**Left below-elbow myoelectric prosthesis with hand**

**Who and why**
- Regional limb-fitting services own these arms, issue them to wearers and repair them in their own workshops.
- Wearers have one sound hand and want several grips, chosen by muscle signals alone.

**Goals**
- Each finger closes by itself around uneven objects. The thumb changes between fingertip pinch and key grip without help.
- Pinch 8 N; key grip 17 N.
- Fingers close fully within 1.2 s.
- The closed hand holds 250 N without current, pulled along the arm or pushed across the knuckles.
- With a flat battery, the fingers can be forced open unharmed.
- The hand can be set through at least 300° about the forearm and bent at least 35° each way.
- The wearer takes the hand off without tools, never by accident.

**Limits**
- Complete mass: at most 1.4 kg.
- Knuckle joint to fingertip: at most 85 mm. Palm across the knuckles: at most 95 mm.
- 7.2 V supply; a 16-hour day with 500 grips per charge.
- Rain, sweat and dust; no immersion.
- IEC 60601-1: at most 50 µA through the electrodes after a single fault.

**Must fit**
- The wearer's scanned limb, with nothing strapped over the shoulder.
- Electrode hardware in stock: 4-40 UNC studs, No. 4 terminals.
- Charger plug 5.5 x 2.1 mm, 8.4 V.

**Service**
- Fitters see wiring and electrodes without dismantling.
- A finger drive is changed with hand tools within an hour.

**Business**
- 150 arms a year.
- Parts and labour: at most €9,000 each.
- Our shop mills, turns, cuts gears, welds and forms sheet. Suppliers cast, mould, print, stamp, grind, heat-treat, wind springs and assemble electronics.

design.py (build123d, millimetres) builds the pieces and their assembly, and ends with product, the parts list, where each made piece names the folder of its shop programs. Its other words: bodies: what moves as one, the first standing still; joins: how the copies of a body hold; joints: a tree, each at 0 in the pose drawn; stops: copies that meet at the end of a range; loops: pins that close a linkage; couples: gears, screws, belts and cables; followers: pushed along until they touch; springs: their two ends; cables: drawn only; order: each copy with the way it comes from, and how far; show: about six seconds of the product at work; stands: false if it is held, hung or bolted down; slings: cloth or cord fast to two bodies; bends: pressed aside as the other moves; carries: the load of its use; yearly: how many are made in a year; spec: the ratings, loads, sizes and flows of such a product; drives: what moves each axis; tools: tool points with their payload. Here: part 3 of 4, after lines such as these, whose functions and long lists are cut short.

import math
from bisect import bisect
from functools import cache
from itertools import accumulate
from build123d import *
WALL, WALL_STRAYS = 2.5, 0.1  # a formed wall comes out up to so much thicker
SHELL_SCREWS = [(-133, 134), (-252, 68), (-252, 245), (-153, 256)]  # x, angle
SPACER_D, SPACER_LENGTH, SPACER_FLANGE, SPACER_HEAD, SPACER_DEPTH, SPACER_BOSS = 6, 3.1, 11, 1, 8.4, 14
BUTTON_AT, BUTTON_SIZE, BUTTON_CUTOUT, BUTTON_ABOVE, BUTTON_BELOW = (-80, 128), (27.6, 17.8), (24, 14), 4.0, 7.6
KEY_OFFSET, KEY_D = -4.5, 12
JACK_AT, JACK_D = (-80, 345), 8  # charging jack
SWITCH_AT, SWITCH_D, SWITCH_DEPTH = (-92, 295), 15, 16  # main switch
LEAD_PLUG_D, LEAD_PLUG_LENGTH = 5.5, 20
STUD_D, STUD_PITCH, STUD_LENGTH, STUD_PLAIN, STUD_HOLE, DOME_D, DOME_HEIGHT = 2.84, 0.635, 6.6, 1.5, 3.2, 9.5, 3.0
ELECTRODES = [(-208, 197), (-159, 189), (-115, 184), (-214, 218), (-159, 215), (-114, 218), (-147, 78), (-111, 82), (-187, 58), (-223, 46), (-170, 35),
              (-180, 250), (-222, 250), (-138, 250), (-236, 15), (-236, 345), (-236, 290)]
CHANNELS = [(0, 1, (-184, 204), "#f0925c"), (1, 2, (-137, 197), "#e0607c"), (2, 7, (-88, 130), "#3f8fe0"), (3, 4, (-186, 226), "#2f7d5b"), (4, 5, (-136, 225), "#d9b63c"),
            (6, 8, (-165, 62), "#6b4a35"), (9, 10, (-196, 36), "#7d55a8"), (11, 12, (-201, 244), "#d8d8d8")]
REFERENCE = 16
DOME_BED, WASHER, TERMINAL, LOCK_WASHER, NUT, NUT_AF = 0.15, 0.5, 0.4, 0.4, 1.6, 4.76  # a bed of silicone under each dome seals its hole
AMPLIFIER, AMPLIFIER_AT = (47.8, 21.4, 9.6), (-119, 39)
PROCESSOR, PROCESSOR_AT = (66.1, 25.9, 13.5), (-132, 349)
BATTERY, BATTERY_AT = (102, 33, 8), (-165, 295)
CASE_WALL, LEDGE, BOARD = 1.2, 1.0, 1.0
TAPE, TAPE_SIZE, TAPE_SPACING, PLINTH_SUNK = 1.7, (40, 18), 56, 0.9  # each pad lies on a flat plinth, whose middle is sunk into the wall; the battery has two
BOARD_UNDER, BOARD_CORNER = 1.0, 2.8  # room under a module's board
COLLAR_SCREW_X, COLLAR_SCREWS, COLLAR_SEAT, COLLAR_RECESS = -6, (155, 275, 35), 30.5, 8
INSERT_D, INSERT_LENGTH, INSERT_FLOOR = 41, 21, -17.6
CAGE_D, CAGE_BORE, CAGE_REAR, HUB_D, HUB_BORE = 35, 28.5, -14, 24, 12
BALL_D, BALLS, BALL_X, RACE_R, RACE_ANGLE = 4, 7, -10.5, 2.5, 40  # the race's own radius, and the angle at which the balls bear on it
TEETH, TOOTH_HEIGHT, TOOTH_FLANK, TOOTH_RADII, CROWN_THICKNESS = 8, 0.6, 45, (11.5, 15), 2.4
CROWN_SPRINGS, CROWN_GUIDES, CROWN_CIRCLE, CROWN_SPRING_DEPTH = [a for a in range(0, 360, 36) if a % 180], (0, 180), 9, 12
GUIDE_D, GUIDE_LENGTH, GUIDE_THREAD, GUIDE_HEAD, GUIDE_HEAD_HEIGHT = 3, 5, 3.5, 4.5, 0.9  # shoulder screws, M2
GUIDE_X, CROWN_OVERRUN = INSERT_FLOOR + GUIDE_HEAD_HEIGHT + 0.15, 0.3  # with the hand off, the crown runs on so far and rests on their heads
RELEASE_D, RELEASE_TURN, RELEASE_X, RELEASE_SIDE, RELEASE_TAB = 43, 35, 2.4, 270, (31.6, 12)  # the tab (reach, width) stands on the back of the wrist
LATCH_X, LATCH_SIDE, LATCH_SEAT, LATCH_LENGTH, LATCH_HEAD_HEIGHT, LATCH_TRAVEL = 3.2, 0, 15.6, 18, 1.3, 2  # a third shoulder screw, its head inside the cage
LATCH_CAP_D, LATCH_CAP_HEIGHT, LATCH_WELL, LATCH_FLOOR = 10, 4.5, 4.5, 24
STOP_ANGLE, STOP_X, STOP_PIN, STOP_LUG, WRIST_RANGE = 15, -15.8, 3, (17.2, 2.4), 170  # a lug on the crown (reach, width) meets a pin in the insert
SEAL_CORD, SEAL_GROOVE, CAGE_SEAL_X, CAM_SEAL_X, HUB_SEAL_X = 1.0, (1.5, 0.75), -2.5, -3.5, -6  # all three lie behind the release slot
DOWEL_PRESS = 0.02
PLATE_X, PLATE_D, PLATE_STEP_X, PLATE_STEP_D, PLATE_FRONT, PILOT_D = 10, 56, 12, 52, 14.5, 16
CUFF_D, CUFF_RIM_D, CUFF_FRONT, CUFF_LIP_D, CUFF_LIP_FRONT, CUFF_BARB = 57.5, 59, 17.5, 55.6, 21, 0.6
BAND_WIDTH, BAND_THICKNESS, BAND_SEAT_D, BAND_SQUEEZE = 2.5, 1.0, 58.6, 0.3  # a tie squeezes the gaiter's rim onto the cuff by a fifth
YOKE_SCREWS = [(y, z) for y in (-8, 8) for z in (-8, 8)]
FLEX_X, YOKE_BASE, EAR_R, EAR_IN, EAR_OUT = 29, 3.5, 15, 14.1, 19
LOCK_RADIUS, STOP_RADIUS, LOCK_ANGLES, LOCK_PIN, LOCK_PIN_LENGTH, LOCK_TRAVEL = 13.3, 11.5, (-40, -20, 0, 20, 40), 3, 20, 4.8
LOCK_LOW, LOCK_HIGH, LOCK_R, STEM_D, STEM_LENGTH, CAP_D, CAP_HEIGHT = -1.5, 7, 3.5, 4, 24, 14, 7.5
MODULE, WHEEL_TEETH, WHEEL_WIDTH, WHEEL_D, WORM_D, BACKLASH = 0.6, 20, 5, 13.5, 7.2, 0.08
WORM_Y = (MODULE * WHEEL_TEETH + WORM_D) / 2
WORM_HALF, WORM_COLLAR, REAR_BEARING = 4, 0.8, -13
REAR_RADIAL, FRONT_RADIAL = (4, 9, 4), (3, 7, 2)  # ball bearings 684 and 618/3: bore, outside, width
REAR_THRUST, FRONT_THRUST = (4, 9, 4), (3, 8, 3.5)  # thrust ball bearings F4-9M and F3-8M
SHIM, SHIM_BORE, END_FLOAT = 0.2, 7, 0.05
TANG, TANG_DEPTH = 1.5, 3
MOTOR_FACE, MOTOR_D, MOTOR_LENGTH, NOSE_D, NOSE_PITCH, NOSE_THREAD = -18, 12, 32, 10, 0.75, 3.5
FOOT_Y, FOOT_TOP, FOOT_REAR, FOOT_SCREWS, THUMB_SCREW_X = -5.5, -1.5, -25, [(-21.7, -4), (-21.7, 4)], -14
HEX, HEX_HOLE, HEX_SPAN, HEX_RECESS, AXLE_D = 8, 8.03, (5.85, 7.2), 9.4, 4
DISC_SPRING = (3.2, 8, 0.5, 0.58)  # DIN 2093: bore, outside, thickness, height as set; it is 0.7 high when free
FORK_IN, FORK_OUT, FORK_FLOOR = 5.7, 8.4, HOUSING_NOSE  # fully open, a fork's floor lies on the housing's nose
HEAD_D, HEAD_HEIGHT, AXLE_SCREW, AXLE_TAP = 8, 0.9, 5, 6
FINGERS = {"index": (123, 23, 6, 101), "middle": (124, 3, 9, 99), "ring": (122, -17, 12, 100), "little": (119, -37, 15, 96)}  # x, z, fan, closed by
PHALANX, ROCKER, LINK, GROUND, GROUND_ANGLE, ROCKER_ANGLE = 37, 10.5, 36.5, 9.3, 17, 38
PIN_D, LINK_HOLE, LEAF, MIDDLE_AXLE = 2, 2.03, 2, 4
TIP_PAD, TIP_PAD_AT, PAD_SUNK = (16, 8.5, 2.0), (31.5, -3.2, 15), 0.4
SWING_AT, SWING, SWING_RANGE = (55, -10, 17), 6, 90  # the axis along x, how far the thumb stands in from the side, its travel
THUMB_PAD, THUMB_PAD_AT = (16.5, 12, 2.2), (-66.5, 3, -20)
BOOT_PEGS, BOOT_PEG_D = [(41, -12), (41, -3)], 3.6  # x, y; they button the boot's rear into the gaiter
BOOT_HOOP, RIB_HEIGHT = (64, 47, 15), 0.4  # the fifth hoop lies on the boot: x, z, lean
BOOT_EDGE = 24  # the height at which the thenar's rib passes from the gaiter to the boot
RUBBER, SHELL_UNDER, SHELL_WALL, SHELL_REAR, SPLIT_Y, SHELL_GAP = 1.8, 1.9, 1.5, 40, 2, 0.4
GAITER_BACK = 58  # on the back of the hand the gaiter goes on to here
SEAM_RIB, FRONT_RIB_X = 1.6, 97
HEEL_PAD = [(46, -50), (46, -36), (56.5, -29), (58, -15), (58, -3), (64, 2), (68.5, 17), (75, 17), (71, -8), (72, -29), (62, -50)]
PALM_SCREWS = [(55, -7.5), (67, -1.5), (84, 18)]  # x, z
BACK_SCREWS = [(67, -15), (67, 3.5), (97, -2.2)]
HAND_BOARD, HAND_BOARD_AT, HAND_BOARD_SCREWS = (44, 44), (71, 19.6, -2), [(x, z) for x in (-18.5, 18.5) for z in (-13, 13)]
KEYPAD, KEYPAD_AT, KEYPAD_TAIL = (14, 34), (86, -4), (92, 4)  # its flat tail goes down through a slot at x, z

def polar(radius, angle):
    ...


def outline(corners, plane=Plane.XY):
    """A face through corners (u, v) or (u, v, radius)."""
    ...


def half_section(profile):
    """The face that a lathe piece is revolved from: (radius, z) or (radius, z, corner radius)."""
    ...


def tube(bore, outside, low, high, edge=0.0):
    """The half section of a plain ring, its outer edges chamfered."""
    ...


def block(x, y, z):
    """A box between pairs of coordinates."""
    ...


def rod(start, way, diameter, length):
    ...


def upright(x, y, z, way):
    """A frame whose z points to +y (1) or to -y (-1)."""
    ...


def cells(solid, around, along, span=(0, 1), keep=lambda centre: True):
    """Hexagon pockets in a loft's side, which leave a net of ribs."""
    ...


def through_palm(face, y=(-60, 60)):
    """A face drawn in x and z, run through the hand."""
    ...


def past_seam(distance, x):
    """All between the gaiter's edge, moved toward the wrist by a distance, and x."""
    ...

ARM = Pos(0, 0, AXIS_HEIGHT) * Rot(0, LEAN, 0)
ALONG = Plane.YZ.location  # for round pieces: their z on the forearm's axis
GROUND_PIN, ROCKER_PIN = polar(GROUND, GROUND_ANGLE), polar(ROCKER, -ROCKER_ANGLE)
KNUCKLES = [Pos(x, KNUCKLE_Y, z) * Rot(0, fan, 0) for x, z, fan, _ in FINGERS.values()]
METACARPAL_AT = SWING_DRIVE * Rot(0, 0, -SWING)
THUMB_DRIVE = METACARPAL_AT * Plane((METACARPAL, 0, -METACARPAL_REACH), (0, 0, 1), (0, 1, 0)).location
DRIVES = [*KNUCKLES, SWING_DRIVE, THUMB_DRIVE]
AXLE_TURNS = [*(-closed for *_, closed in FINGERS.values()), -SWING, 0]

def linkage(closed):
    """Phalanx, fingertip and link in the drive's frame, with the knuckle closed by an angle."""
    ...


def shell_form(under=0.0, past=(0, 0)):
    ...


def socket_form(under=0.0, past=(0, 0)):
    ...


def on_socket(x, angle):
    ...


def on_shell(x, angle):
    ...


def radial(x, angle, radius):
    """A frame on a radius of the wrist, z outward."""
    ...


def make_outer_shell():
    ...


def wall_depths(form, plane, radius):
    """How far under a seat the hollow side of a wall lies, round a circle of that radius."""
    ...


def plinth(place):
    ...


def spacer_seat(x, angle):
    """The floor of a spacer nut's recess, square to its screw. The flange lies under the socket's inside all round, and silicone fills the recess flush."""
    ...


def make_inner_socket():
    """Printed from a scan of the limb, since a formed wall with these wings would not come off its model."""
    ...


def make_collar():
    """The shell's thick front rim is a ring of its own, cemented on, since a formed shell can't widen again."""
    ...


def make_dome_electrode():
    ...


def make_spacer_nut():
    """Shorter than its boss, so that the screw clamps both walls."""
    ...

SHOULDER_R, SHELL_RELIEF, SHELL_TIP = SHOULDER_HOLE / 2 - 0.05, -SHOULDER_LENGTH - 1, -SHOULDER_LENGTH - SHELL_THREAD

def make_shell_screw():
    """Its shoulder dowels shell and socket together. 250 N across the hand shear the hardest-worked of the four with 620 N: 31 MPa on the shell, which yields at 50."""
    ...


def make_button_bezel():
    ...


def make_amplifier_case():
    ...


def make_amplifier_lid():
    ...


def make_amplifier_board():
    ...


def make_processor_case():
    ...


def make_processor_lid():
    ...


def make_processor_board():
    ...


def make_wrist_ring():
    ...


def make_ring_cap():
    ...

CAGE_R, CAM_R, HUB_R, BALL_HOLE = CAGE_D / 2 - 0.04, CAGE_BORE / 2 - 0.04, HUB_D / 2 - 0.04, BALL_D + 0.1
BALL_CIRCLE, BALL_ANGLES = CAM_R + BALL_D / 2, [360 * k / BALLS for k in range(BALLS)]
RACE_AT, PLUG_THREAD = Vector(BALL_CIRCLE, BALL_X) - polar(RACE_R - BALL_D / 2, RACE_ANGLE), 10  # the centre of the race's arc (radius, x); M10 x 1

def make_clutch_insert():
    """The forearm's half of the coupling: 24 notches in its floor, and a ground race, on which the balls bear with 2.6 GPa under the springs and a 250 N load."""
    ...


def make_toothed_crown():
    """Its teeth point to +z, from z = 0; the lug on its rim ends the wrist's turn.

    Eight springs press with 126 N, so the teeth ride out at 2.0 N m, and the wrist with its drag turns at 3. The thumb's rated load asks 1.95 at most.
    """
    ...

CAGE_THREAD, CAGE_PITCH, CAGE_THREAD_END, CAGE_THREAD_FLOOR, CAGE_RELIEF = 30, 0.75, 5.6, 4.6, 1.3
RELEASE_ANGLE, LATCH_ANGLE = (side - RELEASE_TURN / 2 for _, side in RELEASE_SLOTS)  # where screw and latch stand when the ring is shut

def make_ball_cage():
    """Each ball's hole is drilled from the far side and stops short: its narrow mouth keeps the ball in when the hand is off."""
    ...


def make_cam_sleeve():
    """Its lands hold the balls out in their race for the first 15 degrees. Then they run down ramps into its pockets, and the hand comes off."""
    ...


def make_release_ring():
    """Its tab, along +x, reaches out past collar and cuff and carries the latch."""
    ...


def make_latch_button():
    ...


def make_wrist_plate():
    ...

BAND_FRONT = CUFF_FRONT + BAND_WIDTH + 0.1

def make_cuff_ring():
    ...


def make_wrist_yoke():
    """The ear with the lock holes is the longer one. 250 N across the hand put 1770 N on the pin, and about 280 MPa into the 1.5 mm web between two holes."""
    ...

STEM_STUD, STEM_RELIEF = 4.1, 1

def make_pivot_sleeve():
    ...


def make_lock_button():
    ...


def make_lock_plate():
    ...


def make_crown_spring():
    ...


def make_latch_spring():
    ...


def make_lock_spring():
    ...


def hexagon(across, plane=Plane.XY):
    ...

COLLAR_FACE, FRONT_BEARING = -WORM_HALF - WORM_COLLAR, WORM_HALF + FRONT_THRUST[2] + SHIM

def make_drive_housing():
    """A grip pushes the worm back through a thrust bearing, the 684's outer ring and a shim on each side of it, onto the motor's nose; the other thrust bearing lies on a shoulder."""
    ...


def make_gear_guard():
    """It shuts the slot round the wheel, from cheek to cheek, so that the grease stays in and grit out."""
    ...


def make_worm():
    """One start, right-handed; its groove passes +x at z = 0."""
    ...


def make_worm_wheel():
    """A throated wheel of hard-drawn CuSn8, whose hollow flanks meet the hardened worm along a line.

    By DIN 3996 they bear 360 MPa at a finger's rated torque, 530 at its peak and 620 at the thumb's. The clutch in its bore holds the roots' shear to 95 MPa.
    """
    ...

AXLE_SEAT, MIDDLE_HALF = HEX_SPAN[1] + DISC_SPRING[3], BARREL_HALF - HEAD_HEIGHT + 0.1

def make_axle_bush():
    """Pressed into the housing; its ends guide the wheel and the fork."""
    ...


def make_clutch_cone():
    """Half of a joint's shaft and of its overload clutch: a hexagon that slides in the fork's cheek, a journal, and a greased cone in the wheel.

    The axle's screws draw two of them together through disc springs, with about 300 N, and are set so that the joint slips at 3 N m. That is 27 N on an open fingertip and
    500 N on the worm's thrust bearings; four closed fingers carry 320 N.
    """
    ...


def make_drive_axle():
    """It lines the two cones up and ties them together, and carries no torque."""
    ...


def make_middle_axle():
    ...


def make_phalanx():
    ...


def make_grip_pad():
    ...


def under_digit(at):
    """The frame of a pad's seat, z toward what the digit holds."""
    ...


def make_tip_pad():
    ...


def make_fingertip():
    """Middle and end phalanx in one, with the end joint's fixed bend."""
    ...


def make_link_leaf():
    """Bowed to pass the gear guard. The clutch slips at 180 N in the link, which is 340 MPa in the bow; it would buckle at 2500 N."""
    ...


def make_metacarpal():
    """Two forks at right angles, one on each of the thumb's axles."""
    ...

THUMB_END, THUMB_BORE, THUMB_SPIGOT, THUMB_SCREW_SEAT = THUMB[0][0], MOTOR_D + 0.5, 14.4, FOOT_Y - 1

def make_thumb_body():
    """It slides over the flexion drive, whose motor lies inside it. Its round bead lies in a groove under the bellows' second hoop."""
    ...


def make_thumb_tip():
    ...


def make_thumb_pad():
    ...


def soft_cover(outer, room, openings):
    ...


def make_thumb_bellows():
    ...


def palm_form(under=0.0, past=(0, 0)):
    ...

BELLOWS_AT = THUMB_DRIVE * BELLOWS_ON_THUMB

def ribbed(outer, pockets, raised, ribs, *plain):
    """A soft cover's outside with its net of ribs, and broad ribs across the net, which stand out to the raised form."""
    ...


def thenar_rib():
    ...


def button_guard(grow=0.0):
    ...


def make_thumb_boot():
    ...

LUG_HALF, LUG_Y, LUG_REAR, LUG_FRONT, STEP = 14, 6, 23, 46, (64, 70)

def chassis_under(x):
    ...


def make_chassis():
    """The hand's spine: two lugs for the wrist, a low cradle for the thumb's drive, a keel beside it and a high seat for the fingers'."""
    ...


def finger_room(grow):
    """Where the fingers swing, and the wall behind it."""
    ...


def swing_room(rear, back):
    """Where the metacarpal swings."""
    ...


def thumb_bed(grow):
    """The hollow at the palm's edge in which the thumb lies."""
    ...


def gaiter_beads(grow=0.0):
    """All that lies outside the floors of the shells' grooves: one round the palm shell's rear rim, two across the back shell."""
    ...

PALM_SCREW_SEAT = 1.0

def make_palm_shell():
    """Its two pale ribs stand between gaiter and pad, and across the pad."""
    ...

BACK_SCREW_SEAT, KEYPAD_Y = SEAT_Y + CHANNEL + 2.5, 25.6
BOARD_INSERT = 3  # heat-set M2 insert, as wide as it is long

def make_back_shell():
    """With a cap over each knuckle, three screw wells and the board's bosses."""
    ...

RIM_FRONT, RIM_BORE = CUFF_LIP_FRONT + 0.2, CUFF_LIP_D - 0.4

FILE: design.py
GAITER_RIM = [(0, CUFF_FRONT), (BAND_SEAT_D / 2, CUFF_FRONT), (BAND_SEAT_D / 2, BAND_FRONT), (BAND_SEAT_D / 2 + 0.6, BAND_FRONT), (BAND_SEAT_D / 2 + 0.6, RIM_FRONT), (0, RIM_FRONT)]


def gaiter_forms():
    """The gaiter's ribbed outside with a round rim for the tie, the room in it between its beads, and what is left open."""
    pockets = cells(palm_form(), 24, 7, (0.03, 0.565), lambda p: p.X < 48 + 0.9 * max(p.Z + 22, 0) and (p - (FLEX_X, 0, 34)).length > 12)
    rib = thenar_rib() & block((0, SWING_AT[0]), (-60, 0), (-60, BOOT_EDGE - 0.1))

    def eyes(d):
        return [rod((x, y, 25), (0, 0, 1), d, 15) for x, y in BOOT_PEGS]

    with BuildPart() as outer:
        add(ribbed(palm_form(), pockets, palm_form(-RIB_HEIGHT), [rib], through_palm(past_seam(1.2, 130)), *eyes(BOOT_PEG_D + 4)))
        split(bisect_by=Plane.YZ.offset(RIM_FRONT))
        add(button_guard().split(Plane.YZ.offset(BAND_FRONT + 0.2)))
        revolve(ALONG * half_section(GAITER_RIM), Axis.X)
    with BuildPart() as room:
        add(palm_form(RUBBER, (1, 1)))
        split(bisect_by=Plane.YZ.offset(RIM_FRONT + 0.8))
        add(rod((CUFF_FRONT - 1, 0, 0), (1, 0, 0), RIM_BORE, RIM_FRONT - CUFF_FRONT + 1.8))
        add(gaiter_beads(), mode=Mode.SUBTRACT)
    beyond = through_palm(past_seam(0.1, 130)) - block((0, GAITER_BACK), (SPLIT_Y, 70), (-70, 70))
    return outer.part, room.part, [beyond, rod((FLEX_X, 0, -60), (0, 0, 1), CAP_D + 1, 120), *swing_room(SWING_AT[0] - FORK_OUT - 0.5, -1), thumb_bed(0), *eyes(BOOT_PEG_D)]


def make_gaiter():
    return soft_cover(*gaiter_forms())


def pad_forms():
    """The palm pad's face with its raised heel, its back, and its outline run through the palm."""
    with BuildPart() as heel:
        add(through_palm(outline([(*p, 3) for p in HEEL_PAD]), (-50, -6)))
        add(palm_form(0.35), mode=Mode.INTERSECT)
    with BuildPart() as face:
        add(palm_form(0.75))
        add(heel.part)
    with BuildPart() as region:
        add(through_palm(past_seam(-SEAM_RIB - 0.1, 130), (-50, SPLIT_Y - 1)))
        add([*finger_room(0.2), *swing_room(0, 10), thumb_bed(0), block((0, 130), (-7, 10), (28, 60))], mode=Mode.SUBTRACT)
        add([block((FRONT_RIB_X - 0.1, FRONT_RIB_X + 1.1), (-60, 10), (-34.1, 24.1)), *(rod((x, 10, z), (0, -1, 0), 4.2, 70) for x, z in PALM_SCREWS)], mode=Mode.SUBTRACT)
    return face.part, palm_form(SHELL_UNDER, (1, 1)), region.part


def make_palm_pad():
    face, back, region = pad_forms()
    with BuildPart() as pad:
        add(face)
        add(region, mode=Mode.INTERSECT)
        add(back, mode=Mode.SUBTRACT)
    return pad.part


HAND_BOARD_WELLS = [(x - HAND_BOARD_AT[0], z - HAND_BOARD_AT[2]) for x, z in BACK_SCREWS[:2]]
HAND_BOARD_HOLE, HAND_BOARD_WELL = 2.4, 6.8


def make_hand_board():
    """Its parts face the palm."""
    with BuildPart() as board:
        with BuildSketch():
            RectangleRounded(*HAND_BOARD, BOARD_CORNER)
            with Locations(HAND_BOARD_SCREWS):
                Circle(HAND_BOARD_HOLE / 2, mode=Mode.SUBTRACT)
            with Locations(HAND_BOARD_WELLS):
                Circle(HAND_BOARD_WELL / 2, mode=Mode.SUBTRACT)
        extrude(amount=BOARD)
    return board.part


# ---------------------------------------------------------------- bought parts

def revolved(profile):
    with BuildPart() as part:
        revolve(half_section(profile), Axis.Z)
    return part.part


def screw(d, length, head_d, head_height, key=0.0, crown=0.2, cross=False):
    with BuildPart() as part:
        revolve(half_section([(0, -length), (d * 0.38, -length), (d / 2, d * 0.12 - length), (d / 2, 0), (head_d / 2, 0), (head_d / 2, head_height, crown), (0, head_height)]), Axis.Z)
        if cross:
            with BuildSketch(Plane.XY.offset(head_height)):
                with PolarLocations(0, 2, angular_range=180):
                    Rectangle(d, d / 4)
            extrude(amount=-0.6 * head_height, mode=Mode.SUBTRACT)
        else:
            extrude(hexagon(key, Plane.XY.offset(head_height)), -max(0.55 * head_height, 0.8), mode=Mode.SUBTRACT)
    return part.part


def set_screw(d, length):
    with BuildPart() as part:
        revolve(half_section(tube(0, d, -length, 0, 0.3)), Axis.Z)
        extrude(hexagon(d / 2), -d / 2, mode=Mode.SUBTRACT)
    return part.part


def dowel(d, length):
    return revolved(tube(0, d, 0, length, d / 10))


def knurled_pin(d, length):
    return revolved([*tube(0, d, 0, length, d / 10)[:3], (d / 2, length - 3), (d / 2 + 0.03, length - 2.8), (d / 2 + 0.03, length - 0.2), (d / 2 - 0.2, length), (0, length)])


def shoulder_screw(length, head_height):
    with BuildPart() as part:
        add(screw(2, length + GUIDE_THREAD, GUIDE_HEAD, head_height, 1.5))
        add(rod((0, 0, 0), (0, 0, -1), GUIDE_D - 0.02, length))
    return part.part


def o_ring(shaft_radius):
    return Solid.make_torus(shaft_radius - SEAL_GROOVE[1] + SEAL_CORD / 2 + 0.04, SEAL_CORD / 2)


def disc_spring():
    bore, outside, thickness, height = DISC_SPRING
    return revolved([(bore / 2, height - thickness), (outside / 2, 0), (outside / 2, thickness), (bore / 2, height)])


def cable_tie():
    """Drawn shut and trimmed, its head toward -y."""
    bore = BAND_SEAT_D - 2 * BAND_SQUEEZE
    with BuildPart() as tie:
        revolve(half_section(tube(bore, bore + 2 * BAND_THICKNESS, 0, BAND_WIDTH)), Axis.Z)
        add(block((-2.2, 2.2), (-bore / 2 - 3.4, -bore / 2 - 0.6), (-1.9, BAND_WIDTH)))
    return tie.part


def nut(d, across, height):
    with BuildPart() as part:
        extrude(hexagon(across), height)
        Hole(d / 2)
    return part.part


def bearing_rings(bore, outside, width, shoulder):
    return revolved(tube(bore, shoulder, 0, width)), revolved(tube(shoulder + 0.2, outside, 0, width, 0.1))


def thrust_halves(bore, outside, height):
    """The shaft's washer with the balls, from z = 0, and the housing's washer."""
    return revolved(tube(bore, outside - 0.2, 0, 0.7 * height)), revolved(tube(bore + 0.2, outside, 0.7 * height, height, 0.1))


def rounded_slab(length, width, height, corner, edge=0.0):
    with BuildPart() as part:
        with BuildSketch():
            RectangleRounded(length, width, corner)
        extrude(amount=height)
        if edge:
            fillet([e for z in (0, -1) for e in part.edges().group_by(Axis.Z)[z]], edge)
    return part.part


def gearmotor_case():
    """Its face seats on the housing. The loose shim before its nose goes in last, and is chosen from 0.1 to 0.3 to leave the worm its float."""
    nose = REAR_BEARING - MOTOR_FACE - SHIM - END_FLOAT
    return revolved([(0, -MOTOR_LENGTH), (MOTOR_D / 2 - 0.5, -MOTOR_LENGTH), (MOTOR_D / 2, 0.5 - MOTOR_LENGTH), (MOTOR_D / 2, -14.2), (MOTOR_D / 2 - 0.2, -14), (MOTOR_D / 2, -13.8), (MOTOR_D / 2, 0),
                     (NOSE_D / 2, 0), (NOSE_D / 2, NOSE_THREAD), (4.45, NOSE_THREAD), (4.45, nose), (3.5, nose), (3.5, nose - 0.5), (1.55, nose - 0.5), (1.55, -2), (0, -2)])


def gearmotor_shaft():
    nose = REAR_BEARING - MOTOR_FACE
    with BuildPart() as shaft:
        revolve(half_section(tube(0, 3, -1.9, nose + TANG_DEPTH - 0.2)), Axis.Z)
        add([block(x, (-2, 2), (nose - 0.2, 10)) for x in ((TANG / 2 - 0.02, 2), (-2, 0.02 - TANG / 2))], mode=Mode.SUBTRACT)
    return shaft.part


TERMINAL_END = 9


def ring_terminal():
    with BuildPart() as terminal:
        with BuildSketch():
            Circle(3)
            Rectangle(5, 2, align=(Align.MIN, Align.CENTER))
            Circle(STUD_HOLE / 2, mode=Mode.SUBTRACT)
        extrude(amount=TERMINAL)
        add(rod((4.2, 0, 1.1), (1, 0, 0), 2.4, TERMINAL_END - 4.2))
    return terminal.part


def keypad():
    with BuildPart() as pad:
        add(rounded_slab(*KEYPAD, 0.8, 4))
        with BuildSketch(Plane.XY.offset(0.8)):
            with GridLocations(0, 8, 1, 4):
                Circle(3)
        extrude(amount=0.6, taper=30)
    return pad.part


def rocker_switch():
    body, rim = SWITCH_D / 2 - 0.05, SWITCH_D / 2 + 1
    with BuildPart() as switch:
        revolve(half_section([(0, -SWITCH_DEPTH), (5, -SWITCH_DEPTH), (5, -11), (body, -11), (body, 0), (rim, 0), (rim, 1.5, 0.8), (6, 1.5), (6, 5), (0, 5)]), Axis.Z)
        extrude(outline([(-7, 2), (0, 2, 8), (7, 4.6), (7, 6), (-7, 6)], Plane.XZ), rim, both=True, mode=Mode.SUBTRACT)
    return switch.part


LEAD_PLUG = [*tube(0, LEAD_PLUG_D, 0, LEAD_PLUG_LENGTH / 2, 0.4)[:-1], *tube(0, LEAD_PLUG_D, LEAD_PLUG_LENGTH / 2, LEAD_PLUG_LENGTH, 0.4)[2:]]  # both halves, mated
PLUG_REAR = -INSERT_LENGTH - 5
COAXIAL_PLUG = [(0, PLUG_REAR), (5, PLUG_REAR), (5, -INSERT_LENGTH - 2), (9, -INSERT_LENGTH - 2), (9, -INSERT_LENGTH), (PLUG_THREAD / 2, -INSERT_LENGTH), (PLUG_THREAD / 2, INSERT_FLOOR), (3.5, INSERT_FLOOR),
                *(p for x in (-11, -7, -3, 1) for p in ((3.5, x), (3.3, x), (3.3, x + 1), (3.5, x + 1))), (3.5, 4), (3, 4.5), (0, 4.5)]
COAXIAL_SOCKET = [(3.55, CAGE_REAR + 1), (HUB_BORE / 2 - 0.05, CAGE_REAR + 1), (HUB_BORE / 2 - 0.05, 8), (0, 8), (0, 5), (3.55, 5)]
JACK = [(0, -13), (3.25, -13), (3.25, -8), (JACK_D / 2, -8), (JACK_D / 2, 0), (5, 0), (5, 2), (2.85, 2), (2.85, -7), (1, -7), (1, 0), (0, 0)]
CALIBRATION_KEY = [(0, -7), (4.95, -7), (4.95, 0), (KEY_D / 2 + 0.7, 0), (KEY_D / 2 + 0.7, 1.2), (KEY_D / 2, 1.2), (KEY_D / 2, 0.7), (KEY_D / 2 - 0.8, 0.7), (KEY_D / 2 - 1.4, 1.7, 1), (0, 1.7)]


# ---------------------------------------------------------------- where things stand, in the arm's frame

def heading(a, b):
    """The turn of a terminal on electrode a that points it toward b."""
    way = on_socket(*ELECTRODES[a]).to_local_coords(on_socket(*b).origin)
    return math.degrees(math.atan2(way.Y, way.X))


FLIP, ON_WALL = Rot(180, 0, 0), Pos(0, 0, WALL_STRAYS)
TERMINALS = [(e, toward) for a, b, *_ in CHANNELS for e, toward in ((a, ELECTRODES[b]), (b, ELECTRODES[a]))]  # electrode, the place it points to
TERMINALS[4:6] = [(2, (-98, 186)), (7, (-98, 90))]
TERMINALS.append((REFERENCE, (-232, 315)))
LAYERS = [[e for e, _ in TERMINALS[:k]].count(e) for k, (e, _) in enumerate(TERMINALS)]
STACKS = [WASHER + TERMINAL * [e for e, _ in TERMINALS].count(k) for k in range(len(ELECTRODES))]
WORMS = [drive * Plane((0, WORM_Y, 0), (0, -1, 0), (1, 0, 0)).location for drive in DRIVES]
AXLES = [drive * Rot(0, 0, turn) for drive, turn in zip(DRIVES, AXLE_TURNS)]
SPINS = [worm * Rot(0, 0, WHEEL_TEETH * turn) for worm, turn in zip(WORMS, AXLE_TURNS)]
PHALANGES, TIPS, LINKS = ([k * linkage(f[3])[n] for k, f in zip(KNUCKLES, FINGERS.values())] for n in range(3))
CROWN_AT = ALONG * Pos(0, 0, INSERT_FLOOR) * FLIP
BOARD_AT = Plane(Vector(HAND_BOARD_AT) + (0, BOARD, 0), (1, 0, 0), (0, -1, 0)).location
FLEX, LATCH = Pos(FLEX_X, 0, 0), radial(LATCH_X, LATCH_ANGLE, 0)
BUTTON_FRAME, JACK_FRAME, SWITCH_FRAME = (on_shell(*place).location for place in (BUTTON_AT, JACK_AT, SWITCH_AT))

AMPLIFIER_FRAME, PROCESSOR_FRAME, BATTERY_FRAME = (plinth(place).offset(TAPE).location for place in (AMPLIFIER_AT, PROCESSOR_AT, BATTERY_AT))
TAPES = [AMPLIFIER_FRAME, PROCESSOR_FRAME, *(BATTERY_FRAME * Pos(way * TAPE_SPACING / 2, 0, 0) for way in (-1, 1))]
# The in-line plugs of the amplifier's cable, the battery's, the processor's supply and the key's
LEAD_PLUGS = [Plane((-59, -20, -7), z_dir=(-20, 4, 6.5)).location, *(BATTERY_FRAME * Plane((44, y, 12), (0, 1, 0), (-1, 0, 0)).location for y in (7, -13)),
              PROCESSOR_FRAME * Plane((18, -17, 12), (0, 1, 0), (-1, 0, 0)).location]


if __name__ == "__main__":
    studs = [on_socket(*place).location for place in ELECTRODES]
    terminals = [studs[e] * Pos(0, 0, WASHER + TERMINAL * layer) * Rot(0, 0, heading(e, toward)) for (e, toward), layer in zip(TERMINALS, LAYERS)]
    amplifier, processor, battery, button, jack = AMPLIFIER_FRAME, PROCESSOR_FRAME, BATTERY_FRAME, BUTTON_FRAME, JACK_FRAME
    shell_room, socket_room = shell_form(WALL, (2, 2)), socket_form(WALL, (2, 0))

    dome, spacer, crown_spring, sleeve, lock_button = make_dome_electrode(), make_spacer_nut(), make_crown_spring(), make_pivot_sleeve(), make_lock_button()
    housing, worm, wheel, bush, axle = make_drive_housing(), make_worm(), make_worm_wheel(), make_axle_bush(), make_drive_axle()
    cone, clutch_spring = make_clutch_cone(), disc_spring()
    phalanx, fingertip, middle_axle, leaf, grip_pad, tip_pad = make_phalanx(), make_fingertip(), make_middle_axle(), make_link_leaf(), make_grip_pad(), make_tip_pad()
    washer, lock_washer, stud_nut, terminal = revolved(tube(STUD_HOLE, 7.1, 0, WASHER)), revolved(tube(STUD_HOLE, 5.3, 0, LOCK_WASHER)), nut(STUD_D, NUT_AF, NUT), ring_terminal()
    tape, shell_screw, collar_screw = rounded_slab(*TAPE_SIZE, TAPE, 1), make_shell_screw(), screw(3, 12, 5.6, 2.4, crown=1.3, cross=True)
    ball, guide, board_insert = Solid.make_sphere(BALL_D / 2), shoulder_screw(GUIDE_LENGTH, GUIDE_HEAD_HEIGHT), revolved(tube(2, BOARD_INSERT, -BOARD_INSERT, 0))
    cap_screw_8, cap_screw_6, palm_screw, board_screw = screw(2.5, 8, 4.5, 2.5, 2), screw(2.5, 6, 4.5, 2.5, 2), screw(2, 4, 3.8, 2, 1.5), screw(2, 4, 4, 1.6, crown=0.8, cross=True)
    axle_screw, link_pin = screw(2.5, AXLE_SCREW, HEAD_D, HEAD_HEIGHT, 2, 0.5), knurled_pin(PIN_D, 10)
    motor, shaft, (rear_inner, rear_outer), (front_inner, front_outer) = gearmotor_case(), gearmotor_shaft(), bearing_rings(*REAR_RADIAL, 5.6), bearing_rings(*FRONT_RADIAL, 4.3)
    rear_thrust, front_thrust, shim, guard = thrust_halves(*REAR_THRUST), thrust_halves(*FRONT_THRUST), revolved(tube(SHIM_BORE, REAR_RADIAL[1], 0, SHIM)), make_gear_guard()
    lead_plug, on_ledge, sides = revolved(LEAD_PLUG), Pos(0, 0, CASE_WALL + BOARD_UNDER), (Location(), FLIP)

    assembly = Compound(children=[
        ARM * make_outer_shell(),  # Outer shell-1
        ARM * make_inner_socket(),  # Inner socket-1
        ARM * ALONG * make_collar(),  # Collar-1
        *[ARM * stud * Pos(0, 0, -DOME_BED - max(wall_depths(socket_room, Plane(stud), DOME_D / 2))) * dome for stud in studs],  # Dome electrode
        *[ARM * stud * washer for stud in studs],  # Stud washer
        *[ARM * place * terminal for place in terminals],  # Ring terminal
        *[ARM * stud * Pos(0, 0, stack) * lock_washer for stud, stack in zip(studs, STACKS)],  # Lock washer
        *[ARM * stud * Pos(0, 0, stack + LOCK_WASHER) * stud_nut for stud, stack in zip(studs, STACKS)],  # Stud nut
        *[ARM * spacer_seat(*place).offset(SPACER_LENGTH).location * spacer for place in SHELL_SCREWS],  # Spacer nut
        *[ARM * on_shell(*place).location * ON_WALL * shell_screw for place in SHELL_SCREWS],  # Shell screw
        *[ARM * place * Pos(0, 0, -TAPE) * tape for place in TAPES],  # Tape
        ARM * amplifier * make_amplifier_case(),  # Amplifier case-1
        ARM * amplifier * on_ledge * make_amplifier_board(),  # Amplifier board-1
        ARM * amplifier * make_amplifier_lid(),  # Amplifier lid-1
        ARM * processor * make_processor_case(),  # Processor case-1
        ARM * processor * on_ledge * make_processor_board(),  # Processor board-1
        ARM * processor * make_processor_lid(),  # Processor lid-1
        ARM * battery * rounded_slab(*BATTERY, 4, 3),  # Battery-1
        ARM * button * make_button_bezel(),  # Button bezel-1
        ARM * button * Pos(KEY_OFFSET, 0, BUTTON_ABOVE - 1.2) * revolved(CALIBRATION_KEY),  # Calibration key-1
        ARM * jack * ON_WALL * revolved(JACK),  # Charging jack-1
        ARM * jack * Pos(0, 0, -max(wall_depths(shell_room, Plane(jack), 7.5))) * FLIP * nut(JACK_D, 13, 4),  # Jack nut-1
        ARM * SWITCH_FRAME * ON_WALL * rocker_switch(),  # Main switch-1
        *[ARM * place * lead_plug for place in LEAD_PLUGS],  # Lead plug
        ARM * ALONG * make_wrist_ring(),  # Wrist ring-1
        ARM * ALONG * make_ring_cap(),  # Ring cap-1
        *[ARM * radial(COLLAR_SCREW_X, a, COLLAR_SEAT) * collar_screw for a in COLLAR_SCREWS],  # Collar screw
        ARM * ALONG * Rot(0, 0, STOP_ANGLE) * make_clutch_insert(),  # Clutch insert-1
        ARM * radial(STOP_X, STOP_ANGLE + 180, INSERT_D / 2 - 5.2) * dowel(STOP_PIN + DOWEL_PRESS, 5),  # Insert stop-1
        ARM * ALONG * revolved(COAXIAL_PLUG),  # Coaxial plug-1
        ARM * ALONG * revolved(COAXIAL_SOCKET),  # Coaxial socket-1
        ARM * CROWN_AT * make_toothed_crown(),  # Toothed crown-1
        *[ARM * ALONG * Pos(polar(CROWN_CIRCLE, a)) * Pos(0, 0, GUIDE_X) * FLIP * guide for a in CROWN_GUIDES],  # Crown guide
        *[ARM * ALONG * Pos(polar(CROWN_CIRCLE, a)) * Pos(0, 0, INSERT_FLOOR + CROWN_THICKNESS) * crown_spring for a in CROWN_SPRINGS],  # Crown spring
        ARM * ALONG * make_ball_cage(),  # Ball cage-1
        *[ARM * radial(BALL_X, a, BALL_CIRCLE) * ball for a in BALL_ANGLES],  # Ball
        ARM * ALONG * Pos(0, 0, CAGE_SEAL_X) * o_ring(CAGE_R),  # Cage seal-1
        ARM * ALONG * Pos(0, 0, CAM_SEAL_X) * o_ring(CAM_R),  # Cam seal-1
        ARM * ALONG * Pos(0, 0, HUB_SEAL_X) * Solid.make_torus(HUB_D / 2 + SEAL_GROOVE[1] - SEAL_CORD / 2, SEAL_CORD / 2),  # Hub seal-1
        ARM * ALONG * make_cam_sleeve(),  # Cam sleeve-1
        ARM * ALONG * Rot(0, 0, LATCH_ANGLE) * make_release_ring(),  # Release ring-1
        ARM * radial(RELEASE_X, RELEASE_ANGLE, HUB_D / 2 + 8.3) * set_screw(3, 8),  # Release screw-1
        ARM * LATCH * Pos(0, 0, LATCH_SEAT) * FLIP * shoulder_screw(LATCH_LENGTH, LATCH_HEAD_HEIGHT),  # Latch pin-1
        ARM * LATCH * Pos(0, 0, LATCH_FLOOR) * make_latch_spring(),  # Latch spring-1
        ARM * LATCH * Pos(0, 0, LATCH_SEAT + LATCH_LENGTH) * make_latch_button(),  # Latch button-1
        ARM * ALONG * make_wrist_plate(),  # Wrist plate-1
        ARM * ALONG * make_cuff_ring(),  # Cuff ring-1
        ARM * make_wrist_yoke(),  # Wrist yoke-1
        *[ARM * ALONG * Pos(y, z, PLATE_FRONT + YOKE_BASE) * cap_screw_8 for y, z in YOKE_SCREWS],  # Yoke screw
        *[ARM * FLEX * side * Pos(0, 0, LUG_HALF) * sleeve for side in sides],  # Pivot sleeve
        ARM * FLEX * make_lock_plate(),  # Lock plate-1
        ARM * FLEX * Pos(LOCK_RADIUS, 0, LOCK_LOW) * dowel(LOCK_PIN, LOCK_PIN_LENGTH),  # Lock pin-1
        ARM * FLEX * Pos(STOP_RADIUS, 0, 0.5 - EAR_OUT) * dowel(LOCK_PIN, 12),  # Flexion stop-1
        *[ARM * FLEX * Pos(0, 0, z) * side * lock_button for z, side in zip((LOCK_HIGH, LOCK_LOW), sides)],  # Lock button
        ARM * FLEX * Pos(0, 0, EAR_OUT) * make_lock_spring(),  # Lock spring-1
        ARM * make_chassis(),  # Chassis-1
        *[ARM * drive * housing for drive in DRIVES],  # Drive housing
        *[ARM * drive * upright(x, FOOT_TOP, z, 1) * cap_screw_8 for drive in DRIVES[:5] for x, z in FOOT_SCREWS],  # Foot screw
        *[ARM * place * Pos(0, 0, MOTOR_FACE) * motor for place in WORMS[:4]],  # Finger motor
        *[ARM * place * Pos(0, 0, MOTOR_FACE) * shaft for place in SPINS[:4]],  # Finger motor shaft
        *[ARM * place * Pos(0, 0, MOTOR_FACE) * motor for place in WORMS[4:]],  # Thumb motor
        *[ARM * place * Pos(0, 0, MOTOR_FACE) * shaft for place in SPINS[4:]],  # Thumb motor shaft
        *[ARM * place * worm for place in SPINS],  # Worm
        *[ARM * place * Pos(0, 0, REAR_BEARING) * rear_inner for place in WORMS],  # Rear bearing inner
        *[ARM * place * Pos(0, 0, REAR_BEARING) * rear_outer for place in WORMS],  # Rear bearing outer
        *[ARM * place * Pos(0, 0, FRONT_BEARING) * front_inner for place in WORMS],  # Front bearing inner
        *[ARM * place * Pos(0, 0, FRONT_BEARING) * front_outer for place in WORMS],  # Front bearing outer
        *[ARM * place * Pos(0, 0, COLLAR_FACE) * FLIP * rear_thrust[0] for place in WORMS],  # Rear thrust inner
        *[ARM * place * Pos(0, 0, COLLAR_FACE) * FLIP * rear_thrust[1] for place in WORMS],  # Rear thrust outer
        *[ARM * place * Pos(0, 0, WORM_HALF) * front_thrust[0] for place in WORMS],  # Front thrust inner
        *[ARM * place * Pos(0, 0, WORM_HALF) * front_thrust[1] for place in WORMS],  # Front thrust outer
        *[ARM * place * Pos(0, 0, REAR_BEARING + REAR_RADIAL[2]) * shim for place in WORMS],  # Thrust shim
        *[ARM * place * Pos(0, 0, REAR_BEARING - SHIM) * shim for place in WORMS],  # Float shim
        *[ARM * place * wheel for place in AXLES],  # Worm wheel
        *[ARM * drive * guard for drive in DRIVES],  # Gear guard
        *[ARM * place * axle for place in AXLES],  # Drive axle
        *[ARM * place * side * bush for place in AXLES for side in sides],  # Axle bush
        *[ARM * place * side * cone for place in AXLES for side in sides],  # Clutch cone
        *[ARM * place * side * Pos(0, 0, HEX_SPAN[1]) * clutch_spring for place in AXLES for side in sides],  # Clutch spring
        *[ARM * place * side * Pos(0, 0, AXLE_SEAT) * axle_screw for place in AXLES for side in sides],  # Axle screw
        *[ARM * place * phalanx for place in PHALANGES],  # Phalanx
        *[ARM * place * grip_pad for place in PHALANGES],  # Grip pad
        *[ARM * place * Pos(PHALANX, 0, 0) * middle_axle for place in PHALANGES],  # Middle axle
        *[ARM * place * Pos(PHALANX, 0, 0) * side * Pos(0, 0, MIDDLE_HALF) * axle_screw for place in PHALANGES for side in sides],  # Middle screw
        *[ARM * place * fingertip for place in TIPS],  # Fingertip
        *[ARM * place * under_digit(TIP_PAD_AT).location * tip_pad for place in TIPS],  # Tip pad
        *[ARM * place * Pos(0, 0, -LEAF / 2) * leaf for place in LINKS],  # Link leaf
        *[ARM * place * Pos(GROUND_PIN) * Pos(0, 0, -5) * link_pin for place in KNUCKLES],  # Housing pin
        *[ARM * place * Pos(ROCKER_PIN) * Pos(0, 0, -5) * link_pin for place in TIPS],  # Fingertip pin
        ARM * METACARPAL_AT * make_metacarpal(),  # Metacarpal-1
        ARM * THUMB_DRIVE * make_thumb_body(),  # Thumb body-1
        ARM * THUMB_DRIVE * upright(THUMB_SCREW_X, THUMB_SCREW_SEAT, 0, -1) * screw(2.5, 5, 4.7, 1.3, 1.5, 1.1),  # Thumb screw-1
        ARM * THUMB_DRIVE * make_thumb_tip(),  # Thumb tip-1
        ARM * THUMB_DRIVE * under_digit(THUMB_PAD_AT).location * make_thumb_pad(),  # Thumb pad-1
        ARM * BELLOWS_AT * make_thumb_bellows(),  # Thumb bellows-1
        ARM * make_thumb_boot(),  # Thumb boot-1
        ARM * make_palm_shell(),  # Palm shell-1
        *[ARM * upright(x, chassis_under(x) - PALM_SCREW_SEAT, z, -1) * palm_screw for x, z in PALM_SCREWS],  # Palm screw
        ARM * make_palm_pad(),  # Palm pad-1
        ARM * make_back_shell(),  # Back shell-1
        *[ARM * upright(x, BACK_SCREW_SEAT, z, 1) * cap_screw_6 for x, z in BACK_SCREWS],  # Back screw
        *[ARM * BOARD_AT * Pos(x, z) * board_insert for x, z in HAND_BOARD_SCREWS],  # Board insert
        ARM * BOARD_AT * make_hand_board(),  # Hand board-1
        *[ARM * BOARD_AT * Pos(x, z, BOARD) * board_screw for x, z in HAND_BOARD_SCREWS],  # Board screw
        ARM * upright(KEYPAD_AT[0], KEYPAD_Y, KEYPAD_AT[1], 1) * keypad(),  # Keypad-1
        ARM * make_gaiter(),  # Gaiter-1
        ARM * ALONG * Pos(0, 0, CUFF_FRONT + 0.05) * cable_tie(),  # Gaiter tie-1
    ])


# ---------------------------------------------------------------- the product

def point(frame=Location(), at=(0, 0, 0)):
    return [round(v, 3) for v in (ARM * frame * Pos(at)).position]


def way(frame=Location(), along=(0, 0, 1)):
    return [round(v, 5) for v in (ARM * frame * Pos(along)).position - (ARM * frame).position]


def copies(piece, count, first=1):
    return [f"{piece}-{n}" for n in range(first, first + count)]


def each(piece, count, owner):
    """The copies of a piece that belong to one drive or finger, counted from 1."""
    return copies(piece, count, count * (owner - 1) + 1)


def thread(d, pitch, start, end, male=False):
    return {"male": male, "d": d, "pitch": pitch, "from": [round(v, 3) for v in Vector(start)], "to": [round(v, 3) for v in Vector(end)]}


def along_z(d, pitch, start, end, male=False):
    return thread(d, pitch, (0, 0, start), (0, 0, end), male)


def made(name, material, finish, **more):
    return {name: {"folder": name.lower().replace(" ", "_"), "material": material, "finish": finish, **more}}


def bought(name, sold_as, finish="stainless steel", **more):
    return {name: {"bought": sold_as, "finish": finish, **more}}


ALUMINIUM, STAINLESS, SPRING_STEEL, RUBBER_GRADE = "aluminium 7075-T6", "stainless steel 303", "stainless spring steel 301", "rubber CR"  # the rubber is soft, 30 Shore A
WHITE, BLACK, DARK = "#dedcd6 plastic", "#17171a plastic", "#3a3c41 rubber"
BLACK_ANODISED, GREY_ANODISED = "#26272b anodised aluminium", "#77746e anodised aluminium"
FINGER_MOTOR, THUMB_MOTOR = (f"brushless gear motor 12 mm, 7.2 V 5 W, {ratio}:1, with magnetic encoder, sealed" for ratio in (100, 216))
HARD_PIN, NITRILE = dict(material="stainless steel 420"), dict(finish="black rubber", material="rubber NBR")
KNURLED_PIN = "pin 2x10, knurled at one end"
FRONT_BALLS = "ball bearing 618/3, open, 3x7x2"
REAR_THRUST_BALLS, FRONT_THRUST_BALLS = "thrust ball bearing F4-9M, 4x9x4, C0 640 N", "thrust ball bearing F3-8M, 3x8x3.5, C0 590 N"  # a full grip gives 241 N, the thumb's 324, a slipping clutch 500
COAXIAL = "coaxial wrist plug and socket, 4-way slip ring, 7.2 V 5 A"
MOTOR_CASE = dict(grams=17, threads=[along_z(NOSE_D, NOSE_PITCH, NOSE_THREAD, 0, True)])
WAFER_SCREW = dict(material="stainless steel 304", grams=0.5, threads=[along_z(2.5, 0.45, 0, -AXLE_SCREW, True)])

# The threads of hand and wrist, the motors' noses among them, are set with removable threadlocker. It would craze the clear shell, so the collar and shell screws have a dry
# nylon patch; the electrodes have lock washers. Gears, clutches, link pins, ratchet, guides, balls, cam and seals are assembled with waterproof PTFE grease.
PIECES = {
    **made("Outer shell", "PETG", "clear"), **made("Inner socket", "PA12", "#121215 plastic"), **made("Collar", "PETG", "clear"),
    **made("Dome electrode", "stainless steel 316", "stainless steel", threads=[along_z(STUD_D, STUD_PITCH, STUD_LENGTH, STUD_PLAIN, True)]),
    **made("Shell screw", STAINLESS, "stainless steel", threads=[along_z(3, 0.5, SHELL_TIP, SHELL_RELIEF, True)]),
    **made("Spacer nut", STAINLESS, "stainless steel", threads=[along_z(3, 0.5, 0, -SPACER_LENGTH - SPACER_HEAD)]), **made("Button bezel", "PA12", "#2b2b2e plastic"),
    **made("Amplifier case", "PA12", BLACK), **made("Amplifier lid", "PA12", BLACK), **made("Amplifier board", "FR4", "green"),
    **made("Processor case", "PA12", BLACK), **made("Processor lid", "PA12", BLACK), **made("Processor board", "FR4", "green"),
    **made("Wrist ring", "aluminium 6061-T6", BLACK_ANODISED), **made("Ring cap", "PA12", BLACK), **made("Clutch insert", "stainless steel 420", "stainless steel"),
    **made("Toothed crown", "stainless steel 420", "stainless steel"), **made("Crown spring", "stainless steel 304", "stainless steel"),
    **made("Ball cage", STAINLESS, "stainless steel", threads=[along_z(CAGE_THREAD, CAGE_PITCH, PLATE_X, CAGE_THREAD_FLOOR)]), **made("Cam sleeve", "stainless steel 420", "stainless steel"),
    **made("Release ring", "aluminium 6061-T6", BLACK_ANODISED), **made("Latch spring", "stainless steel 304", "stainless steel"),
    **made("Latch button", ALUMINIUM, BLACK_ANODISED, threads=[along_z(2, 0.4, 0, LATCH_CAP_HEIGHT)]),
    **made("Wrist plate", ALUMINIUM, GREY_ANODISED, threads=[along_z(CAGE_THREAD, CAGE_PITCH, CAGE_THREAD_END, PLATE_X - CAGE_RELIEF, True)]), **made("Cuff ring", "PA12", "#6b6e75 plastic"),
    **made("Wrist yoke", ALUMINIUM, "aluminium"), **made("Pivot sleeve", STAINLESS, "stainless steel"),
    **made("Lock plate", STAINLESS, "stainless steel", threads=[along_z(3, 0.5, LOCK_HIGH, LOCK_LOW)]),
    **made("Lock button", ALUMINIUM, GREY_ANODISED, threads=[along_z(3, 0.5, -STEM_STUD, -STEM_RELIEF, True)]), **made("Lock spring", "stainless steel 304", "stainless steel"),
    **made("Chassis", ALUMINIUM, "aluminium"), **made("Drive housing", ALUMINIUM, BLACK_ANODISED), **made("Worm", "stainless steel 420", "stainless steel"),
    **made("Worm wheel", "phosphor bronze", "bronze"), **made("Gear guard", "stainless steel 304", "stainless steel"),
    **made("Drive axle", STAINLESS, "stainless steel"), **made("Clutch cone", STAINLESS, "stainless steel"), **made("Axle bush", "phosphor bronze", "bronze"),
    **made("Phalanx", ALUMINIUM, "#dedcd6 paint"), **made("Grip pad", RUBBER_GRADE, DARK), **made("Middle axle", STAINLESS, "stainless steel"),
    **made("Fingertip", "PA12", WHITE), **made("Tip pad", RUBBER_GRADE, DARK), **made("Link leaf", SPRING_STEEL, "stainless steel"),
    **made("Metacarpal", ALUMINIUM, BLACK_ANODISED), **made("Thumb body", "PA12", "#4a4c52 plastic"), **made("Thumb tip", "PA12", WHITE), **made("Thumb pad", RUBBER_GRADE, DARK),
    **made("Thumb bellows", RUBBER_GRADE, "#222225 rubber"), **made("Thumb boot", RUBBER_GRADE, "#222225 rubber"), **made("Gaiter", RUBBER_GRADE, "#222225 rubber"),
    **made("Palm shell", "PA12", WHITE), **made("Palm pad", RUBBER_GRADE, "#2e3034 rubber"), **made("Back shell", "PA12", WHITE), **made("Hand board", "FR4", "green"),
    **bought("Stud washer", "No. 4 flat washer", material="stainless steel 304"), **bought("Lock washer", "No. 4 lock washer", material="stainless steel 304"),
    **bought("Stud nut", "4-40 UNC small hexagon nut", material="stainless steel 304", threads=[along_z(STUD_D, STUD_PITCH, 0, NUT)]),
    **bought("Ring terminal", "No. 4 crimp ring terminal", "tin", material="copper"),
    **bought("Tape", "low-profile hook-and-loop pad 40 x 18, 1.7 mated, acrylic adhesive", "black foam", material="foam"),
    **bought("Battery", "lithium-ion pack 7.2 V 1150 mAh with protection, fuse and thermistor", "#2a2a2e plastic", grams=62),
    **bought("Calibration key", "sealed push switch with ring lamp, 3.3 V 20 mA", "#4b4d52 plastic", grams=2),
    **bought("Main switch", "sealed round rocker switch, 2-pole changeover, 24 V 6 A", BLACK, grams=3), **bought("Lead plug", "keyed in-line plug and socket, sealed, 12 V 5 A", "#d9d2c2 plastic", grams=1),
    **bought("Charging jack", "JACK 5.5x2.1"), **bought("Jack nut", "ISO4035 M8x1"), **bought("Collar screw", "ISO7045 M3x12", "blackened steel"),
    **bought("Insert stop", "hardened dowel pin 3x5, 0.02 oversize", **HARD_PIN), **bought("Ball", "BALL 4"),
    **bought("Crown guide", "low-head shoulder screw 3x5, M2, hardened, hexagon socket", **HARD_PIN, threads=[along_z(2, 0.4, -GUIDE_LENGTH, -GUIDE_LENGTH - GUIDE_THREAD, True)]),
    **bought("Latch pin", "low-head shoulder screw 3x18, M2, hardened, hexagon socket", **HARD_PIN, threads=[along_z(2, 0.4, -LATCH_LENGTH, -LATCH_LENGTH - GUIDE_THREAD, True)]),
    **bought("Coaxial plug", COAXIAL, BLACK, grams=4, threads=[along_z(PLUG_THREAD, 1, INSERT_FLOOR, -INSERT_LENGTH, True)]), **bought("Coaxial socket", COAXIAL, BLACK, grams=4),
    **bought("Cage seal", "ORING 33.5x1", **NITRILE), **bought("Cam seal", "ORING 27x1", **NITRILE), **bought("Hub seal", "ORING 23.5x1", **NITRILE),
    **bought("Gaiter tie", "cable tie 2.5 x 250, black", "#303236 plastic", material="PA6", flexible=True), **bought("Release screw", "ISO4026 M3x8"), **bought("Yoke screw", "ISO4762 M2.5x8"),
    **bought("Lock pin", "hardened dowel pin ISO 8734 3x20", **HARD_PIN), **bought("Flexion stop", "hardened dowel pin ISO 8734 3x12", **HARD_PIN), **bought("Foot screw", "ISO4762 M2.5x8"),
    **bought("Finger motor", FINGER_MOTOR, **MOTOR_CASE), **bought("Finger motor shaft", FINGER_MOTOR, grams=0.5),
    **bought("Thumb motor", THUMB_MOTOR, **MOTOR_CASE), **bought("Thumb motor shaft", THUMB_MOTOR, grams=0.5),
    **bought("Rear bearing inner", "BEARING 684"), **bought("Rear bearing outer", "BEARING 684"),
    **bought("Front bearing inner", FRONT_BALLS, **HARD_PIN), **bought("Front bearing outer", FRONT_BALLS, **HARD_PIN),
    **bought("Rear thrust inner", REAR_THRUST_BALLS, grams=0.7), **bought("Rear thrust outer", REAR_THRUST_BALLS, grams=0.4),
    **bought("Front thrust inner", FRONT_THRUST_BALLS, grams=0.6), **bought("Front thrust outer", FRONT_THRUST_BALLS, grams=0.3),
    **bought("Thrust shim", "shim washer 7x9x0.2", material="stainless steel 304"), **bought("Float shim", "shim washer 7x9x0.2", material="stainless steel 304"),
    **bought("Clutch spring", "disc spring DIN 2093 8x3.2x0.5, stainless", material=SPRING_STEEL),
    **bought("Axle screw", "M2.5x5 wafer-head screw, hexagon socket", **WAFER_SCREW), **bought("Middle screw", "M2.5x5 wafer-head screw, hexagon socket", **WAFER_SCREW),
    **bought("Housing pin", KNURLED_PIN, **HARD_PIN), **bought("Fingertip pin", KNURLED_PIN, **HARD_PIN), **bought("Thumb screw", "ISO7380 M2.5x5"),
    **bought("Palm screw", "ISO4762 M2x4", "blackened steel"), **bought("Back screw", "ISO4762 M2.5x6"), **bought("Board screw", "ISO7045 M2x4"),
    **bought("Board insert", "INSERT M2x3", "brass"),
    **bought("Keypad", "sealed membrane keypad, 4 keys, 3.3 V", "#4a4c52 plastic", grams=1),
}

X, Y, Z = (1, 0, 0), (0, 1, 0), (0, 0, 1)
BACK_X, BACK_Y, BACK_Z = (-1, 0, 0), (0, -1, 0), (0, 0, -1)
HERE = Location()
AXES = [*FINGERS, "thumb swing", "thumb flexion"]
MOTORS = [*copies("Finger motor", 4), *copies("Thumb motor", 2)]
SHAFTS = [*copies("Finger motor shaft", 4), *copies("Thumb motor shaft", 2)]
WORM_BEARINGS = ("Front thrust", "Front bearing", "Rear thrust", "Rear bearing")


def numbered(pieces, n):
    return [f"{piece}-{n}" for piece in pieces]


def housing_copies(n):
    return [MOTORS[n - 1], *numbered(("Drive housing", "Gear guard", "Rear bearing outer", "Front bearing outer", "Rear thrust outer", "Front thrust outer", "Thrust shim", "Float shim"), n),
            *each("Axle bush", 2, n)]


def axle_copies(n):
    """Up to the clutch's torque they turn as one."""
    return [*numbered(("Worm wheel", "Drive axle"), n), *each("Clutch cone", 2, n), *each("Clutch spring", 2, n), *each("Axle screw", 2, n)]


BODIES = {
    "socket": ["Outer shell-1"],
    "wrist": [*numbered(("Ball cage", "Cage seal", "Wrist plate", "Coaxial socket", "Cuff ring", "Gaiter tie", "Wrist yoke"), 1), *copies("Ball", BALLS),
              *copies("Yoke screw", 4), *copies("Crown spring", len(CROWN_SPRINGS)), *copies("Crown guide", 2)],
    "crown": ["Toothed crown-1"],
    "release": numbered(("Cam sleeve", "Cam seal", "Hub seal", "Release ring", "Release screw", "Latch spring"), 1),
    "latch": ["Latch pin-1", "Latch button-1"],
    "palm": [*numbered(("Chassis", "Flexion stop", "Lock spring", "Palm shell", "Palm pad", "Back shell", "Hand board", "Keypad", "Gaiter"), 1), *copies("Pivot sleeve", 2),
             *(copy for n in range(1, 6) for copy in housing_copies(n)), *copies("Housing pin", 4), *copies("Foot screw", 10), *copies("Palm screw", 3),
             *copies("Back screw", 3), *copies("Board insert", 4), *copies("Board screw", 4)],
    "lock": ["Lock plate-1", "Lock pin-1", *copies("Lock button", 2)],
    "metacarpal": ["Metacarpal-1", "Thumb boot-1", *axle_copies(5), *axle_copies(6)],
    "thumb": [*housing_copies(6), *numbered(("Thumb body", "Thumb screw", "Thumb tip", "Thumb pad", "Thumb bellows"), 1)],
    **{f"{axis} worm": [SHAFTS[n - 1], *numbered(("Worm", *(f"{bearing} inner" for bearing in WORM_BEARINGS)), n)] for n, axis in enumerate(AXES, 1)},
    **{f"{finger} phalanx": [*numbered(("Phalanx", "Grip pad", "Middle axle"), n), *axle_copies(n), *each("Middle screw", 2, n)] for n, finger in enumerate(FINGERS, 1)},
    **{f"{finger} tip": numbered(("Fingertip", "Tip pad", "Fingertip pin"), n) for n, finger in enumerate(FINGERS, 1)},
    **{f"{finger} link": [f"Link leaf-{n}"] for n, finger in enumerate(FINGERS, 1)},
}

JOINS = [
    *([nut, "Inner socket-1", "press"] for nut in copies("Spacer nut", len(SHELL_SCREWS))),
    *([f"Tape-{n}", other, "glue"] for n, module in enumerate(("Amplifier case-1", "Processor case-1", "Battery-1", "Battery-1"), 1) for other in (module, "Inner socket-1")),
    # A module's leads are plugged into its varnished board first; then the lid is glued on and the notches are filled with silicone
    ["Amplifier lid-1", "Amplifier case-1", "glue"], ["Processor lid-1", "Processor case-1", "glue"],

    ["Button bezel-1", "Outer shell-1", "glue"], ["Calibration key-1", "Button bezel-1", "glue"], ["Main switch-1", "Outer shell-1", "glue"], ["Ring cap-1", "Wrist ring-1", "glue"],
    # The ring is bonded into 24 mm of the neck: 250 N across the hand shear that joint with 0.7 MPa. The screws only hold the insert
    ["Wrist ring-1", "Outer shell-1", "glue"], ["Collar-1", "Outer shell-1", "glue"],
    ["Insert stop-1", "Clutch insert-1", "press"], ["Coaxial socket-1", "Wrist plate-1", "glue"], ["Cuff ring-1", "Wrist plate-1", "glue"],
    *([sleeve, "Chassis-1", "press"] for sleeve in copies("Pivot sleeve", 2)), ["Flexion stop-1", "Chassis-1", "press"], ["Lock pin-1", "Lock plate-1", "press"],
    *([f"{bearing} inner-{n}", f"Worm-{n}", "glue"] for n in range(1, 7) for bearing in WORM_BEARINGS),
    *([bush, f"Drive housing-{n}", "press"] for n in range(1, 7) for bush in each("Axle bush", 2, n)),
    # Taper fits, which the disc springs keep pressed: they carry the drive, and slip at the clutch's torque
    *([cone, f"Worm wheel-{n}", "press"] for n in range(1, 7) for cone in each("Clutch cone", 2, n)),
    # Each guard is filled with grease, and bonded by its feet and both its edges with adhesive sealant
    *([f"Gear guard-{n}", f"Drive housing-{n}", "glue"] for n in range(1, 7)),
    *(join for n in range(1, 5) for join in (
        [f"Housing pin-{n}", f"Drive housing-{n}", "press"], [f"Fingertip pin-{n}", f"Fingertip-{n}", "press"], [f"Middle axle-{n}", f"Phalanx-{n}", "press"],
        [f"Tip pad-{n}", f"Fingertip-{n}", "glue"], [f"Grip pad-{n}", f"Phalanx-{n}", "glue"])),
    ["Thumb tip-1", "Thumb body-1", "glue"], ["Thumb pad-1", "Thumb tip-1", "glue"], ["Palm pad-1", "Palm shell-1", "glue"], ["Keypad-1", "Back shell-1", "glue"],
    # Each cover comes off by itself. With the boot unbuttoned and the gaiter's front rolled back, the back shell lifts
    ["Gaiter-1", "Palm shell-1", "snap"], ["Gaiter-1", "Back shell-1", "snap"], ["Gaiter tie-1", "Gaiter-1", "clamp"], ["Thumb boot-1", "Gaiter-1", "snap"],
    ["Thumb bellows-1", "Thumb boot-1", "snap"], ["Thumb bellows-1", "Thumb body-1", "snap"],
    # Threadlocker alone holds the release screw, which is a drive pin and bears on nothing; it also keeps a thumb from unscrewing the buttons
    ["Release screw-1", "Release ring-1", "glue"], ["Latch button-1", "Latch pin-1", "glue"], *([button, "Lock plate-1", "glue"] for button in copies("Lock button", 2)),
    # The inserts are knurled and melted in, not pressed cold
    *([insert, "Back shell-1", "press"] for insert in copies("Board insert", 4)),
]


def joint(name, on, moves, frame, axis=Z, kind="hinge", **more):
    return {"name": name, "type": kind, "on": on, "moves": moves, "at": point(frame), "axis": way(frame, axis), **more}


CROWN_LIFT = CAGE_REAR - INSERT_FLOOR - CROWN_THICKNESS
